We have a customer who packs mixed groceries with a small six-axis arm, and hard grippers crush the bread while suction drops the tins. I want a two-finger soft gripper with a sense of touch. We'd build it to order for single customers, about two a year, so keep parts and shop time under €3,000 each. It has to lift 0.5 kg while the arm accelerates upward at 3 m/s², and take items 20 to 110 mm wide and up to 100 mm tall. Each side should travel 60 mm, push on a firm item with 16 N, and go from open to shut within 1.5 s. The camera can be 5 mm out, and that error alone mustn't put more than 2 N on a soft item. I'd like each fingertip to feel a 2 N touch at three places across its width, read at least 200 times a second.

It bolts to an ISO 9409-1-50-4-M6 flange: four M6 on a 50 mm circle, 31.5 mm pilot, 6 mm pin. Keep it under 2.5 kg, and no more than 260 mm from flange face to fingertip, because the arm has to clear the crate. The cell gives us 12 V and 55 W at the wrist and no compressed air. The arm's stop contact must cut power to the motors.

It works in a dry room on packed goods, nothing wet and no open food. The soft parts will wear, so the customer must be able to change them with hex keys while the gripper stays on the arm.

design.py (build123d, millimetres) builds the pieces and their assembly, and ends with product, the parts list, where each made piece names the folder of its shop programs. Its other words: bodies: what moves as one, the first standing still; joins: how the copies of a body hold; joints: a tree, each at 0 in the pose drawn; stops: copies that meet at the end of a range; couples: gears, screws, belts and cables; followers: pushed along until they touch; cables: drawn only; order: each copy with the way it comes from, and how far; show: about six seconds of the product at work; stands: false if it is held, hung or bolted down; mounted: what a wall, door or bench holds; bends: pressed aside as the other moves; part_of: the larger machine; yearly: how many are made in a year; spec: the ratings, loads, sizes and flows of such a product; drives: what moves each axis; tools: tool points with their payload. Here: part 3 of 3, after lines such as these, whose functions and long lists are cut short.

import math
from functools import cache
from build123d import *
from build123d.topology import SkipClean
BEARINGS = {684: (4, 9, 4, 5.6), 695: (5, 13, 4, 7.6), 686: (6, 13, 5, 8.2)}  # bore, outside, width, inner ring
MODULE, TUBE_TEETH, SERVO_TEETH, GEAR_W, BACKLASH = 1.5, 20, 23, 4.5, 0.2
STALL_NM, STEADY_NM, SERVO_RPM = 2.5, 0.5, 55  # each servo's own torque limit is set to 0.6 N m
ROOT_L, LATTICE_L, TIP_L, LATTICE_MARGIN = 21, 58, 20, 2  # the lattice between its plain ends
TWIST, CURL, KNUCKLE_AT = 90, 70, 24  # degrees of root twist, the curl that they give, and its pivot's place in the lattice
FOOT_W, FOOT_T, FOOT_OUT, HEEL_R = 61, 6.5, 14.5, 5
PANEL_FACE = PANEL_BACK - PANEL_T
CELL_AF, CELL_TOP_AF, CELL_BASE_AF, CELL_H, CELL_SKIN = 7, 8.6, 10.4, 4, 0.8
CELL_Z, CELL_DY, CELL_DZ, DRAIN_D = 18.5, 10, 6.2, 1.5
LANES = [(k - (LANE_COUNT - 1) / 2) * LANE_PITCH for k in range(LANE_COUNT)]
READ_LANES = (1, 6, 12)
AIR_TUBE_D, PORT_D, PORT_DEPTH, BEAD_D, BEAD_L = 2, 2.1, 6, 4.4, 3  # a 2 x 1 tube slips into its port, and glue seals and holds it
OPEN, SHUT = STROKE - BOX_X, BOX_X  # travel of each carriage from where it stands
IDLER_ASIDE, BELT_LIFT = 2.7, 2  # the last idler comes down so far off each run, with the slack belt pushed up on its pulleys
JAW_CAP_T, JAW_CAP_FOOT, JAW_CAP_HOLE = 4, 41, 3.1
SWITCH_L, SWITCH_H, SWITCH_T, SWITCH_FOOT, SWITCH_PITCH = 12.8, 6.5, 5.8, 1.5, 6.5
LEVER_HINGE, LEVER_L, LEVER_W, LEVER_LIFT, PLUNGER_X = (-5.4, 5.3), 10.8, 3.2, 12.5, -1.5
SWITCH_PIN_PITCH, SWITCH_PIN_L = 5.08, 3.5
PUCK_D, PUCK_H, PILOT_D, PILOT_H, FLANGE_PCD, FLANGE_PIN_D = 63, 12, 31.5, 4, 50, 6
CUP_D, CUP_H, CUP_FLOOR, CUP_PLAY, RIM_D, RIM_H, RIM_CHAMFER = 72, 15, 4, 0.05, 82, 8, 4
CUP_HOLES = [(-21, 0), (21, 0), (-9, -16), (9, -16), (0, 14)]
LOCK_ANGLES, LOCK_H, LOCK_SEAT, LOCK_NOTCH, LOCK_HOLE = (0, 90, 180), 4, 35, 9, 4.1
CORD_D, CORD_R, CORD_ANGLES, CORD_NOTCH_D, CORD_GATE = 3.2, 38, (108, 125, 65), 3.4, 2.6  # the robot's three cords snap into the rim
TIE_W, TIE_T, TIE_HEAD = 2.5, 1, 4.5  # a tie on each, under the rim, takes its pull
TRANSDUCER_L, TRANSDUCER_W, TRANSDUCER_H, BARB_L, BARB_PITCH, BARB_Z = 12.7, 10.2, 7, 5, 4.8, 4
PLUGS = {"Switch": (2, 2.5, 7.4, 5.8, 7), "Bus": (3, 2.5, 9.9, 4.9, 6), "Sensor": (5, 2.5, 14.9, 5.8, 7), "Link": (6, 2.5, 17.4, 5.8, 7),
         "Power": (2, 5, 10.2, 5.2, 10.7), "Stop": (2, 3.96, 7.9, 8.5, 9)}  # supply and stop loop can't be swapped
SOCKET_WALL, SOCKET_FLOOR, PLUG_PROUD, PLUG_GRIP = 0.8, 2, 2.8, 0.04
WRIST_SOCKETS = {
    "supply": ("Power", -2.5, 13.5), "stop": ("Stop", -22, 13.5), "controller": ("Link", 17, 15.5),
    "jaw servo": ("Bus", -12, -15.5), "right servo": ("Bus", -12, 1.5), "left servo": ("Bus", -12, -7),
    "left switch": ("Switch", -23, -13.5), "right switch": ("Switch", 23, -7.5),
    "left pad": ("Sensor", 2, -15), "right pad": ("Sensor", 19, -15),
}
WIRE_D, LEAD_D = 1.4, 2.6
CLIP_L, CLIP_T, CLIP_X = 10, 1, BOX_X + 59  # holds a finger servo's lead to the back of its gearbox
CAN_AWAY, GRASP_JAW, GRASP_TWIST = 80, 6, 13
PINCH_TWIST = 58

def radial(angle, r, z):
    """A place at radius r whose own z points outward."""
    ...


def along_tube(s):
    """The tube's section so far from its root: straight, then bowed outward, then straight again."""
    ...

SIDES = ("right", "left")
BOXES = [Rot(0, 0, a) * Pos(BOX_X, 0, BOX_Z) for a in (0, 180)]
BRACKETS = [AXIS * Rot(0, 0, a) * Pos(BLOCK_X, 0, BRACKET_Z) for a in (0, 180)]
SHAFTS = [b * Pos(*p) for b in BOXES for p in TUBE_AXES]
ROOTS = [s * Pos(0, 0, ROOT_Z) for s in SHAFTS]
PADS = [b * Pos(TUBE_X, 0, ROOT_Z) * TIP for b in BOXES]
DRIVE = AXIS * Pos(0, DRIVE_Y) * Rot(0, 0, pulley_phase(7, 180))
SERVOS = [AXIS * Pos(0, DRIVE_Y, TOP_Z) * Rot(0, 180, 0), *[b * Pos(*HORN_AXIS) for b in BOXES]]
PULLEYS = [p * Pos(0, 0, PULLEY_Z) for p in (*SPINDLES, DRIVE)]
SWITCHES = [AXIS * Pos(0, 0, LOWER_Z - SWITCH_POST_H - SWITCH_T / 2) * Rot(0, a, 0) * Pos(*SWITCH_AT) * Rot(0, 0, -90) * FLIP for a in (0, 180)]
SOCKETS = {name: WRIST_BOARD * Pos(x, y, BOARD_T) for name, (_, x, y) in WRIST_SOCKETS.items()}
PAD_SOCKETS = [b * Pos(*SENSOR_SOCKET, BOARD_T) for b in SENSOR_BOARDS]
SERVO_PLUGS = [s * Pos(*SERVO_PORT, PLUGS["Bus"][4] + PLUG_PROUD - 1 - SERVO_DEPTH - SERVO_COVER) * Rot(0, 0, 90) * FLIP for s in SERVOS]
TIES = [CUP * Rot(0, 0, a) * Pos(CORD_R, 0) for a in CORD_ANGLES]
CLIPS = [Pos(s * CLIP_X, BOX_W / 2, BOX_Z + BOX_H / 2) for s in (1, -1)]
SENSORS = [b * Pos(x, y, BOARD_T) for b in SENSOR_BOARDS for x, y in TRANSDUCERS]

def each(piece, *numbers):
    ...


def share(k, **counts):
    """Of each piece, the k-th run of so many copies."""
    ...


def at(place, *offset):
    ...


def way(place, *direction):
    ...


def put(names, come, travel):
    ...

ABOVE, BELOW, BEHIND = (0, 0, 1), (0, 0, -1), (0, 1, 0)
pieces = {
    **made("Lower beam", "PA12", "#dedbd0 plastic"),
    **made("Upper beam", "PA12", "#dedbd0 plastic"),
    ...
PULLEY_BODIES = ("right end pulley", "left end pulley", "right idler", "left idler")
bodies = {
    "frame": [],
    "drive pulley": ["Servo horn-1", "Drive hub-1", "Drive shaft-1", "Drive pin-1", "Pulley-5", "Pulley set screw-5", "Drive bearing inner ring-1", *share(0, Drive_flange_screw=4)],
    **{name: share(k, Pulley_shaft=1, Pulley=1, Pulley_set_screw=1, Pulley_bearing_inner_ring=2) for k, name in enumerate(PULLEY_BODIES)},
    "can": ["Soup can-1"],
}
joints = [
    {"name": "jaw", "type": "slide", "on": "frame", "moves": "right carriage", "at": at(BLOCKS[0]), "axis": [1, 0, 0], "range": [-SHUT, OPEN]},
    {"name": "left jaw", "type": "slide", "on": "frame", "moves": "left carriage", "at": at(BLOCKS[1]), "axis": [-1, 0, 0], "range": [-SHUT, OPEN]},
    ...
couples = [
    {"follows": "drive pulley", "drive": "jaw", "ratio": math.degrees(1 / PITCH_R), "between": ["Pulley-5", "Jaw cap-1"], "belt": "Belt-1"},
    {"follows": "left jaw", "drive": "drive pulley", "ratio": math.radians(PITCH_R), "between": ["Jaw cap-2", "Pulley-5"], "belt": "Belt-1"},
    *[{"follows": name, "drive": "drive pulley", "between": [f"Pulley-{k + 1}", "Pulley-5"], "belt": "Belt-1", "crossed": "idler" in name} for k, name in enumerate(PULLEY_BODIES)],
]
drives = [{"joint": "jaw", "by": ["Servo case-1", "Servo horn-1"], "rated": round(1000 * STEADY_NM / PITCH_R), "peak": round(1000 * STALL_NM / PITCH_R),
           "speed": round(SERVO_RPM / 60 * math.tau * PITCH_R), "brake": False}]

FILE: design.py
joins = [
    *[[f"Pulley bearing outer ring-{n}", "Lower beam-1" if n % 2 else "Upper beam-1", "press"] for n in range(1, 9)],
    *[[f"Pulley bearing inner ring-{2 * n - 1}", f"Pulley shaft-{n}", "press"] for n in range(1, 5)],
    # A drop of weak retaining compound keeps each upper inner ring, and the drive shaft's, from creeping on its journal
    *[[f"Pulley bearing inner ring-{2 * n}", f"Pulley shaft-{n}", "glue"] for n in range(1, 5)], ["Drive bearing inner ring-1", "Drive shaft-1", "glue"],
    # The upper journals of the tube shafts are a push fit
    *[[f"Tube bearing inner ring-{n + 1}", f"Tube shaft-{n // 2 + 1}", "press"] for n in range(8)],
    ["Drive bearing outer ring-1", "Bearing carrier-1", "press"],
    ["Flange pin-1", "Wrist puck-1", "press"], ["Drive pin-1", "Drive shaft-1", "press"],
    # The knurled inserts are melted in
    *[[f"Spigot insert-{n}", f"Root collar-{n}", "press"] for n in range(1, 5)],
    *[[insert, "Lower beam-1", "press"] for insert in share(0, Beam_insert=4)], *[[insert, "Upper beam-1", "press"] for insert in share(0, Cup_insert=len(CUP_HOLES))],
    *[[socket, "Wrist board-1", "solder"] for socket in share(0, Power_socket=1, Stop_socket=1, Link_socket=1, Bus_socket=3, Switch_socket=2) + share(1, Sensor_socket=2)],
    # The plugs are keyed and latch by friction; they pull out by hand
    *[[plug, socket, "press"] for plug, socket in zip(share(0, Power_plug=1, Stop_plug=1, Link_plug=1, Switch_plug=2, Sensor_plug=4, Bus_plug=6),
                                                      share(0, Power_socket=1, Stop_socket=1, Link_socket=1, Switch_socket=2, Sensor_socket=4, Bus_socket=3, Servo_case=3))],
    # Tapes and lead clips are self-adhesive; each tape sticks to its gearbox too, and each clip to three layers
    ["Tape strip-1", "Sensor board-1", "glue"], ["Short tape strip-1", "Sensor board-1", "glue"],
    ["Tape strip-2", "Sensor board-2", "glue"], ["Tape strip-3", "Sensor board-2", "glue"],
]
bends, followers = [], []
LIDS = ("Right lid-1", "Left lid-1")
stops = [{"joint": "jaw", "at": -SHUT, "between": list(LIDS)}, {"joint": "jaw", "at": OPEN, "between": ["Jaw cap-2", "Lower beam-1"]}]
GEARING = SERVO_TEETH / TUBE_TEETH
TUBES = ("Right-handed tube", "Left-handed tube")
KNUCKLE = along_tube(ROOT_L + KNUCKLE_AT)

for k, side in enumerate(SIDES):
    n, carriage, box = k + 1, f"{side} carriage", BOXES[k]
    bodies[carriage] = [LIDS[k], f"Servo case-{n + 1}", f"Bus plug-{n + 4}", *(each("Tape strip", 2, 3) if k else ["Tape strip-1", "Short tape strip-1"]), *share(
        k, Guide_block=1, Block_end_cap=2, Block_end_seal=2, End_cap_screw=4, Carriage_bracket=1, Lid_sleeve=4, Block_screw=4,
        Belt_jaw=1, Jaw_screw=1, Jaw_pin=1, Jaw_cap=1, Jaw_cap_screw=1,
        Floor_plate=1, Bearing_plate=2, Gear_spacer=1, Box_dowel=2, Box_washer=4, Box_screw=4, Rear_box_nut=2,
        Finger_servo_washer=4, Finger_servo_screw=4, Lead_clip=1, Tube_bearing_outer_ring=4, Sensor_board=1, Board_nut=2, Pressure_transducer=3, Sensor_socket=1, Sensor_plug=1)]
    bodies[f"{side} horn"] = [f"Servo horn-{n + 1}", *share(k, Servo_gear=1, Servo_gear_screw=4)]
    for j, name in enumerate((f"{side} counter twist", f"{side} twist")):
        m = 2 * k + j
        bodies[name] = share(m, Tube_shaft=1, Tube_gear=1, Tube_bearing_inner_ring=2, Root_collar=1, Spigot_insert=1, Collar_set_screw=1, Root_screw=1)
        joints.append({"name": name, "type": "hinge", "on": carriage, "moves": name, "at": at(SHAFTS[m]), "axis": [0, 0, 1 if j else -1], **({"range": [0, TWIST]} if j else {})})
        joins.append([f"Tube gear-{m + 1}", f"Tube shaft-{m + 1}", "press"])
    first, second = [f"{tube}-{n}" for tube in TUBES]
    bodies[carriage] += [first, second]
    bodies[f"{side} tip"] = share(k, Sensor_pad=1, Cell_seal=3, Port_seal=3) + share(2 * k, Tip_nut=1, Tip_screw=1)
    bodies[f"{side} second tip"] = share(2 * k + 1, Tip_nut=1, Tip_screw=1)
    joints += [{"name": f"{side} {name}", "type": "hinge", "on": carriage, "moves": f"{side} {tip}", "at": at(root * KNUCKLE), "axis": way(box, 0, 1, 0),
                "range": [0, CURL], "flexes": tube} for name, tip, tube, root in zip(("curl", "second curl"), ("tip", "second tip"), (first, second), ROOTS[2 * k:])]
    couples.append({"follows": f"{side} second curl", "drive": f"{side} curl", "ratio": 1, "between": [f"Tip screw-{2 * n}", f"Sensor pad-{n}"]})
    bends += [[first, f"Root screw-{2 * n - 1}"], [second, f"Root screw-{2 * n}"], [second, f"Sensor pad-{n}"]]
    bodies[f"{side} switch lever"] = [f"End switch lever-{n}"]
    joints += [
        {"name": f"{side} horn", "type": "hinge", "on": carriage, "moves": f"{side} horn", "at": at(SERVOS[n]), "axis": [0, 0, -1]},
        {"name": f"{side} switch", "type": "hinge", "on": "frame", "moves": f"{side} switch lever", "at": at(SWITCHES[k], *LEVER_HINGE, 0), "axis": way(SWITCHES[k], 0, 0, -1), "range": [0, LEVER_LIFT]},
    ]
    couples += [
        {"follows": f"{side} horn", "drive": f"{side} twist", "ratio": 1 / GEARING, "between": [f"Servo gear-{n}", f"Tube gear-{2 * n}"]},
        {"follows": f"{side} counter twist", "drive": f"{side} twist", "ratio": 1, "between": each("Tube gear", 2 * n - 1, 2 * n)},
        # No gear makes the curl: the lattice does, nearly in proportion to the twist
        {"follows": f"{side} curl", "drive": f"{side} twist", "ratio": CURL / TWIST, "between": [f"Sensor pad-{n}", f"Root collar-{2 * n}"]},
    ]
    followers.append({"joint": f"{side} switch", "between": [f"End switch lever-{n}", f"Block end seal-{2 * n - 1}"], "toward": -1})
    # Full twist takes 0.47 N m at the horn. From where a pad touches, 45 degrees take 0.36 N m and press it on with 5 N:
    # at a friction of 0.8 the two hold 8 N. The jaws' 16 N reach only what lies against the tubes' roots
    drives.append({"joint": f"{side} twist", "by": [f"Servo case-{n + 1}", f"Servo horn-{n + 1}"], "rated": round(STEADY_NM / GEARING, 2),
                   "peak": round(STALL_NM / GEARING, 1), "speed": round(6 * SERVO_RPM * GEARING), "brake": False})
    joins += [[part, f"Sensor board-{n}", "solder"] for part in share(k, Pressure_transducer=3, Sensor_socket=1)]
    joins += [[seal, f"Sensor pad-{n}", "glue"] for seal in share(k, Cell_seal=3, Port_seal=3)]
    joins += [[sleeve, LIDS[k], "press"] for sleeve in share(k, Lid_sleeve=4)]
    joins.append([f"Lead clip-{n}", f"Gear spacer-{n}", "glue"])
    joins += [[race, f"Bearing plate-{2 * k + i % 2 + 1}", "press"] for i, race in enumerate(share(k, Tube_bearing_outer_ring=4))]


def bearing(use, *numbers):
    return each(f"{use} bearing outer ring", *numbers) + each(f"{use} bearing inner ring", *numbers)


def screwed(names, places, travel):
    """One step for each screw, along its own axis."""
    return [put([name], way(place, 0, 0, 1), travel) for name, place in zip(names, places)]


def with_washers(screws, washers, come, travel):
    """Each screw goes in with its washer already on it."""
    tip = [-v for v in come]
    groups = [{"group": screw.lower(), "steps": [{"put": [screw]}, put([washer], tip, travel)]} for screw, washer in zip(screws, washers)]
    return [*groups, *[put([f"@{group['group']}"], come, travel) for group in groups]]


def pulley_steps(k, shaft):
    return [{"put": [shaft]}, put([f"Pulley-{k + 1}"], ABOVE, 35), put([f"Pulley set screw-{k + 1}"], way(PULLEYS[k], 1, 0, 0), 8)]


def carriage_steps(k):
    front = way(BRACKETS[k], 0, -1, 0)
    return [
        put(share(k, Guide_block=1, Block_end_cap=2, Block_end_seal=2, End_cap_screw=4), way(BRACKETS[k], 1, 0, 0), 120), put(share(k, Carriage_bracket=1), BELOW, 70),
        {"group": f"lid {k + 1}", "steps": [{"put": [LIDS[k]]}, put(share(k, Lid_sleeve=4), BELOW, 8)]},
        put([f"@lid {k + 1}"], BELOW, 20), put(share(k, Block_screw=4), BELOW, 20),
        put(share(k, Belt_jaw=1), ABOVE, 40), put(share(k, Jaw_screw=1), front, 15), put(share(k, Jaw_pin=1), way(BRACKETS[k], 0, 1, 0), 6),
    ]


def clamp_steps(k):
    aside = way(BRACKETS[k], 0, JAW_CAP_T, 0)
    return [{"put": share(k, Jaw_cap=1), "path": [aside, [0, 0, 30]]}, put(share(k, Jaw_cap_screw=1), way(BRACKETS[k], 0, -1, 0), 22)]

def finger_steps(k):
    n, inward = k + 1, way(BOXES[k], -1, 0, 0)
    across, outward, up, down = [way(PADS[k], *v) for v in ((-1, 0, 0), (1, 0, 0), ABOVE, BELOW)]
    pair, front, rear = (2 * n - 1, 2 * n), (4 * k + 1, 4 * k + 3), (4 * k + 2, 4 * k + 4)
    shafts = [{"group": f"gear shaft {m}", "steps": [{"put": [f"Tube shaft-{m}"]}, put([f"Tube gear-{m}"], ABOVE, 20)]} for m in pair]
    collars = [{"group": f"collar {m}", "steps": [{"put": [f"Root collar-{m}"]}, put([f"Spigot insert-{m}"], inward, 12)]} for m in pair]
    plates = [{"group": f"plate {m}", "steps": [{"put": [f"Bearing plate-{m}"]}, put(bearing("Tube", m + 2 * k, m + 2 * k + 2), BELOW, 10)]} for m in pair]
    return [
        *shafts, *collars, *plates,
        {"group": f"pad {n}", "steps": [{"put": share(k, Sensor_pad=1)}, put(share(k, Cell_seal=3), across, 5), put(share(k, Tip_nut=2), up, 12)]},
        {"group": f"finger {n}", "steps": [
            {"put": share(k, Floor_plate=1)}, put([f"Servo case-{n + 1}", f"Servo horn-{n + 1}"], BELOW, 20),
            *with_washers(share(k, Finger_servo_screw=4), share(k, Finger_servo_washer=4), ABOVE, 12),
            put(share(k, Box_dowel=2), ABOVE, 10), put([f"@plate {2 * n - 1}"], ABOVE, 30),
            put(share(k, Servo_gear=1), ABOVE, 15), put(share(k, Servo_gear_screw=4), ABOVE, 15),
            put([f"@gear shaft {2 * n}"], ABOVE, 35), put([f"@gear shaft {2 * n - 1}"], ABOVE, 35),
            put(share(k, Gear_spacer=1), ABOVE, 25), put([f"@plate {2 * n}"], ABOVE, 20),
            *[put([f"@collar {m}"], BELOW, 40) for m in pair], put(share(k, Collar_set_screw=2), inward, 24),
            put([f"{tube}-{n}" for tube in TUBES], BELOW, 25), put(share(k, Root_screw=2), inward, 12),
            put([f"@pad {n}"], down, 40), put(share(k, Tip_screw=2), outward, 12)]},
        put([f"@finger {n}"], BELOW, 30),
        # The front screws hold the finger by the lid's threads; the rear nuts are slid under the guide block before their screws come
        *with_washers(each("Box screw", *front), each("Box washer", *front), BELOW, 40),
        put(share(k, Rear_box_nut=2), BEHIND, 15), *with_washers(each("Box screw", *rear), each("Box washer", *rear), BELOW, 40),
        {"group": f"sensor board {n}", "steps": [{"put": share(k, Sensor_board=1)}, put(share(k, Pressure_transducer=3, Sensor_socket=1), ABOVE, 10)]},
        put([f"@sensor board {n}"], ABOVE, 12), put(share(k, Board_nut=2), ABOVE, 8),
        put(each("Tape strip", 2, 3) if k else ["Tape strip-1", "Short tape strip-1"], (0, -1, 0), 15),
        put(share(k, Sensor_plug=1), ABOVE, 10), put([f"Bus plug-{n + 4}"], BELOW, 12), put(share(k, Lead_clip=1), BEHIND, 8),
        put(share(k, Port_seal=3), outward, 5),
    ]


order = [
    {"put": ["Lower beam-1"]}, put(share(0, Beam_insert=2), BELOW, 8), put(share(1, Beam_insert=2), BEHIND, 8), put(bearing("Pulley", 1, 3, 5, 7), ABOVE, 20),
    {"group": "carrier", "steps": [{"put": ["Bearing carrier-1"]}, put(bearing("Drive", 1), ABOVE, 8)]},
    put(["@carrier"], BELOW, 15), *with_washers(share(0, Carrier_screw=2), share(0, Carrier_washer=2), BELOW, 15),
    *[{"group": name, "steps": pulley_steps(k, f"Pulley shaft-{k + 1}")} for k, name in enumerate(PULLEY_BODIES)],
    {"group": "drive pulley", "steps": [*pulley_steps(4, "Drive shaft-1"), put(["Drive pin-1"], way(DRIVE, 1, 0, 0), 12)]},
    # The end pulleys' shafts are pressed in before the rail covers the holes through which a punch backs the inner rings
    *[put([f"@{name}"], ABOVE, 40) for name in (*PULLEY_BODIES[:-1], "drive pulley")],
    put(["Rail-1"], BELOW, 20), put(share(0, Rail_nut=2), ABOVE, 12), put(share(0, Rail_screw=2), BELOW, 25),
    put(share(0, Post=3), ABOVE, 15), put([*share(0, Long_rail_screw=2), "Post foot screw-1"], BELOW, 35),
    *carriage_steps(0), *carriage_steps(1),
    # With the left idler still out, the belt is slack enough to pass the flanges. That idler then takes it between its own, and is pressed home
    {"put": ["Belt-1"], "in_place": "wound"},
    {"put": ["@left idler"], "path": [[0, 0, BEARINGS[695][2]], [-IDLER_ASIDE, -IDLER_ASIDE, 0], [0, 0, 40]], "aside": {"Belt-1": [0, 0, BELT_LIFT]}},
    *clamp_steps(0), *clamp_steps(1),
    # The upper beam drops over the shafts with 2 mm to spare, onto the posts' pilots, and its bearings follow one by one
    {"group": "upper beam", "steps": [{"put": ["Upper beam-1"]}, put(share(0, Cup_insert=len(CUP_HOLES)), ABOVE, 10)]},
    put(["@upper beam"], ABOVE, 20), put(share(0, Post_top_screw=3), ABOVE, 20), *[put(bearing("Pulley", n), ABOVE, 10) for n in (2, 4, 6, 8)],
    {"group": "jaw servo", "steps": [{"put": ["Servo case-1", "Servo horn-1"]}, put(["Drive hub-1"], BELOW, 10), put(share(0, Drive_flange_screw=4), BELOW, 10)]},
    # A spring scale draws the drive shaft out with 40 N while the servo's and the carrier's screws are tightened in their slots;
    # no more, since the horn carries most of that pull and is rated for 30 N
    put(["@jaw servo"], ABOVE, 25), *with_washers(share(0, Jaw_servo_screw=4), share(0, Jaw_servo_washer=4), BELOW, 14),
    *[put(share(k, End_switch_case=1, End_switch_lever=1), BELOW, 10) for k in (0, 1)], put(share(0, Switch_nut=4), ABOVE, 8), put(share(0, Switch_screw=4), BELOW, 18),
    *finger_steps(0), *finger_steps(1),
    {"group": "wrist board", "steps": [{"put": ["Wrist board-1"]}, put(share(0, Power_socket=1, Stop_socket=1, Link_socket=1, Bus_socket=3, Switch_socket=2) + share(1, Sensor_socket=2), BEHIND, 10)]},
    put(share(0, Board_spacer=2), BEHIND, 20), put(["@wrist board"], BEHIND, 15), put(share(0, Board_screw=2), BEHIND, 30),
    put([*share(0, Power_plug=1, Stop_plug=1, Link_plug=1, Bus_plug=3, Switch_plug=2), *share(1, Sensor_plug=2)], BEHIND, 15), put(["Bus plug-4"], ABOVE, 15),
    put(["Wrist cup-1"], ABOVE, 20), put(share(0, Cup_screw=len(CUP_HOLES)), ABOVE, 30),
    put(share(0, Cord_tie=3), BELOW, 8),  # they come in with their cords
    {"group": "puck", "steps": [{"put": ["Wrist puck-1"]}, put(["Flange pin-1"], ABOVE, 12), put(share(0, Flange_screw=4), BELOW, 20)]},
    put(["@puck"], ABOVE, 20), *screwed(share(0, Lock_screw=3), [radial(a, 0, 0) for a in LOCK_ANGLES], 16),
    put(["Soup can-1"], BEHIND, CAN_AWAY),
]


def cable(d, finish, *legs):
    """Each leg is a body and the points that it carries."""
    points = [(body, Vector(*p)) for body, *places in legs for p in places]
    through = []
    for k, (body, p) in enumerate(points):
        before, after = points[max(k - 1, 0)][1], points[min(k + 1, len(points) - 1)][1]
        heading = sum((v.normalized() for v in (p - before, after - p) if v.length), Vector()).normalized()
        through.append([body, [round(v, 2) for v in p], [round(v, 3) for v in heading]])
    return {"d": d, "finish": finish, "through": through}


def contact(socket, family, number):
    """A wire's end in its plug, and a point straight out from it."""
    ways, pitch, _, _, height = PLUGS[family]
    return [at(socket, (number - (ways + 1) / 2) * pitch, 0, height + PLUG_PROUD + rise) for rise in (0, 4)]


def beside(points, dx, dy, dz):
    return [(x + dx, y + dy, z + dz) for x, y, z in points]


def air_tube(k, cell, sensor, hanging, rising):
    lane, barb = LANES[READ_LANES[cell]], SENSORS[3 * k + sensor] * Pos(BARB_PITCH / 2, -TRANSDUCER_W / 2 - BARB_L, BARB_Z)
    port = [at(PADS[k], FOOT_OUT + x, lane, -FOOT_T / 2) for x in (-PORT_DEPTH, 0, 5)]
    return cable(AIR_TUBE_D, "white silicone", (f"{SIDES[k]} tip", *port, *hanging), (f"{SIDES[k]} carriage", *rising, at(barb, 0, -2, 0), at(barb)))


def pad_wire(k, number, colour, loop, tail):
    return cable(WIRE_D, f"{colour} plastic", ("frame", *contact(SOCKETS[f"{SIDES[k]} pad"], "Sensor", number), *loop),
                 (f"{SIDES[k]} carriage", *tail, *contact(PAD_SOCKETS[k], "Sensor", number)[::-1]))


def switch_wire(k, number, colour, loop):
    pin = [at(SWITCHES[k], (number - 2) * SWITCH_PIN_PITCH, -SWITCH_FOOT - SWITCH_PIN_L - y, 0) for y in (3, 0)]
    return cable(WIRE_D, f"{colour} plastic", ("frame", *contact(SOCKETS[f"{SIDES[k]} switch"], "Switch", number), *loop, *pin))


def cord(use, finish, tie):
    family, socket = WRIST_SOCKETS[use][0], SOCKETS[use]
    return cable(CORD_D, finish, ("frame", *contact(socket, family, (PLUGS[family][0] + 1) / 2), at(socket, 0, -12, 27), *[at(tie, x, 0, z) for x, z in CORD_WAY]))


def servo_lead(k, loop, tail):
    clipped = [at(CLIPS[k], 0, CLIP_T + LEAD_D / 2, z) for z in (CLIP_L, CLIP_L / 2, -CLIP_L / 2, -CLIP_L)]
    return cable(LEAD_D, "black plastic", ("frame", *contact(SOCKETS[f"{SIDES[k]} servo"], "Bus", 2), *loop),
                 (f"{SIDES[k]} carriage", *clipped, *tail, contact(SERVO_PLUGS[k + 1], "Bus", 2)[0]))


CORD_WAY = [(12, -20), (0.5, -9), (0, -TIE_HEAD), (0, RIM_H), (0, CUP_H), (3, 36), (3, 56)]  # outward and upward from a tie
LEFT_LOOP = [(-6, 72, 206), (-30, 72, 228), (-50, 50, 240), (-88, 8, 244), (-114, -24, 232), (-107, -30, 207), (-88, -30, 188), (-68, -28, 182)]
LEFT_SUPPLY = [(-10, 68, 210), (-32, 66, 235), (-50, 46, 246), (-86, 0, 249), (-104, -20, 234), (-96, -24, 212), (-76, -24, 194)]
RIGHT_LOOP = [(28, 66, 208), (42, 56, 234), (66, 18, 240), (87, -15, 217), (98, -20, 196)]
RIGHT_SUPPLY = [(18, 68, 212), (8, 68, 244), (-30, 58, 252), (-48, 0, 246), (-36, -42, 214), (-30, -46, 186), (-12, -58, 163), (16, -54, 156), (52, -38, 166),
                (64, -32, 178), (76, -28, 192), (90, -26, 197)]
JAW_LOOP = [(-22, 66, 204), (-42, 62, 234), (-52, 40, 258), (-53, -20, 252), (-49, -52, 226), (-49, -57, 200), (-45, -61, 178), (-31, -64, 161), (-15, -66, 151), (0, -66, 153),
            (12, -66, 167), (25, -64, 189), (30, -62, 215), (26, -63, 249), (8, -63, 265)]

# Supply rails
#   12 V, 5 A from the cell's supply: wrist board J1 (XT30), 5 A fuse, the arm's stop contact on J2 (VH), then a 1.5 A fuse for each of J3 to J5.
#     Jaw, right and left servo, 1.4 A stalled each, with their own drivers and encoders: three cores (ground, 12 V, bus).
#   5 V, 50 mA from the wrist board's regulator: two converters, which read each cell 300 times a second, and through J8 and J9
#     three transducers on each sensor board: five wires (5 V, ground, three signals). The stop contact leaves this rail on.
#   The controller rides on the robot's forearm and is left out. Its cord ends at J10: ground, servo bus, the converters' two-wire bus,
#     and the two end switches, which come in on J6 and J7 with two wires each.
cables = [
    air_tube(0, 0, 2, [(94, -15, 7), (108, -12, 1), (122, -12, -2), (137, -12, 3), (144, -12, 17)],
             [(138, -12, 36), (126, -12, 57), (116, -12, 83), (114, -13, 104), (114, -14, 137), (116, -17, 160), (113, -20, 172), (104, -25, 177), (94, -33, 173), (88, -44, 162), (87, -44, 151)]),
    air_tube(0, 1, 0, [(92, -2, 10), (107, -3, 17)],
             [(122, -6, 37), (122, -8, 59), (114, -9, 84), (113, -10, 105), (113, -11, 138), (110, -22, 156), (102, -28, 165), (88, -30, 168), (72, -35, 166), (58, -43, 159), (55, -43, 151)]),
    air_tube(0, 2, 1, [(91, 15, 10), (103, 7, 13), (107, -2, 30)],
             [(108, -9, 58), (113, -15, 85), (114, -17, 108), (115, -21, 129), (115, -35, 138), (106, -44, 138), (92, -49, 141), (77, -48, 146)]),
    air_tube(1, 2, 0, [(-94, -22, 8), (-114, -26, 6), (-125, -30, 13), (-124, -33, 28)], [(-113, -37, 44), (-95, -41, 56), (-84, -44, 86), (-84, -45, 111), (-83, -47, 134), (-82, -44, 146)]),
    air_tube(1, 1, 1, [(-99, -2, 7), (-114, -8, 2), (-122, -15, 5), (-118, -24, 20)], [(-108, -32, 39), (-95, -38, 60), (-83, -41, 88), (-81, -43, 116), (-75, -47, 138), (-67, -45, 148)]),
    air_tube(1, 0, 2, [(-102, 20, 12), (-119, 14, 10), (-131, 8, -1), (-127, 0, -14), (-109, -8, -19), (-88, -16, -13), (-74, -34, 4)],
             [(-68, -42, 27), (-72, -43, 61), (-79, -46, 86), (-71, -46, 110), (-66, -48, 134), (-54, -46, 147)]),
    pad_wire(1, 1, "red", LEFT_SUPPLY, [(-49, -21, 175)]),
    pad_wire(1, 2, "black", beside(LEFT_SUPPLY, -1, -2, -3), [(-47, -23, 173)]),
    pad_wire(1, 3, "yellow", LEFT_LOOP, [(-45, -25, 171)]),
    pad_wire(1, 4, "yellow", beside(LEFT_LOOP, 6, -2, 1), [(-42, -25, 170)]),
    pad_wire(1, 5, "yellow", beside(LEFT_LOOP, 3, -4, -3), [(-40, -26, 169)]),
    pad_wire(0, 1, "red", RIGHT_SUPPLY, [(97, -22, 185)]),
    pad_wire(0, 2, "black", beside(RIGHT_SUPPLY, 1, 1.5, -1), [(99, -22, 183)]),
    pad_wire(0, 3, "yellow", RIGHT_LOOP, [(101, -19, 176)]),
    pad_wire(0, 4, "green", beside(RIGHT_LOOP, 2, 1, 1), [(103, -18, 176)]),
    pad_wire(0, 5, "orange", beside(RIGHT_LOOP, 4, 1, 2), [(105, -18, 176)]),
    *[cable(WIRE_D + 0.4, f"{colour} plastic", ("frame", *contact(SOCKETS["jaw servo"], "Bus", n), *beside(JAW_LOOP, 1.6 * n - 3, 1.2 * n - 2, 0), *contact(SERVO_PLUGS[0], "Bus", n)[::-1]))
      for n, colour in ((1, "blue"), (2, "yellow"), (3, "white"))],
    servo_lead(0, [(-4, 72, 176), (26, 80, 184), (60, 66, 184), (82, 44, 162)], [(89, 36, 104), (91, 31, 88), (89, 14, 81), (88, -5, 80), (88, -9, 81)]),
    servo_lead(1, [(-18, 72, 186), (-42, 80, 190), (-68, 64, 182), (-82, 44, 160)], [(-86, 36, 100), (-87, 30, 84), (-88, 15, 80), (-88, 11, 81)]),
    switch_wire(1, 1, "red", [(-34, 60, 198), (-60, 56, 214), (-90, 40, 222), (-126, 26, 210), (-131, -4, 196), (-134, -10, 180), (-146, -2, 173), (-147, 9, 169)]),
    switch_wire(1, 2, "black", [(-32, 63, 198), (-60, 59, 214), (-92, 43, 222), (-142, 30, 202), (-164, 14, 172), (-160, 4, 158), (-149, 5, 162)]),
    switch_wire(0, 1, "red", [(36, 62, 190), (90, 42, 186), (126, 27, 177), (139, 21, 171), (144, 16, 168)]),
    switch_wire(0, 2, "black", [(37, 59, 188), (91, 44, 185), (127, 29, 176), (141, 22, 170), (146, 13, 168)]),
    cord("supply", "black rubber", TIES[0]), cord("stop", "grey plastic", TIES[1]), cord("controller", "black rubber", TIES[2]),
]

product = {
    "name": "Soft tactile gripper",
    "yearly": 2,
    "part_of": "six-axis robot arm",
    "stands": False,
    "mounted": ["Wrist puck-1"],
    "pieces": pieces,
    "bodies": bodies,
    "joins": joins,
    "joints": joints,
    "couples": couples,
    "followers": followers,
    "bends": bends,
    "stops": stops,
    "drives": drives,
    "tools": [{"on": f"Sensor pad-{k + 1}", "at": at(pad, PANEL_FACE - CELL_H, 0, CELL_Z), "payload_kg": 0.25} for k, pad in enumerate(PADS)],
    "cables": cables,
    "order": order,
    "show": [
        {"move": {"jaw": OPEN}, "seconds": 1},
        {"move": {"can": CAN_AWAY}, "seconds": 0.5},
        {"move": {"jaw": 0, "right twist": PINCH_TWIST, "left twist": PINCH_TWIST}, "seconds": 1.3},
        {"move": {"jaw": OPEN, "right twist": 0, "left twist": 0}, "seconds": 1},
        {"move": {"can": 0}, "seconds": 0.5},
        {"move": {"jaw": GRASP_JAW}, "seconds": 0.8},
        {"move": {"right twist": GRASP_TWIST, "left twist": GRASP_TWIST}, "seconds": 0.8},
    ],
    "spec": {"grams": 2000, "volts": 12, "watts": 55, "mates": [["Wrist puck-1", f"PCD {FLANGE_PCD}"]],
             "work": [{"drive": "jaw", "by": "motor", "out": "left jaw", "travel": OPEN + SHUT, "newtons": 16, "rated": drives[0]["rated"]}]},
}
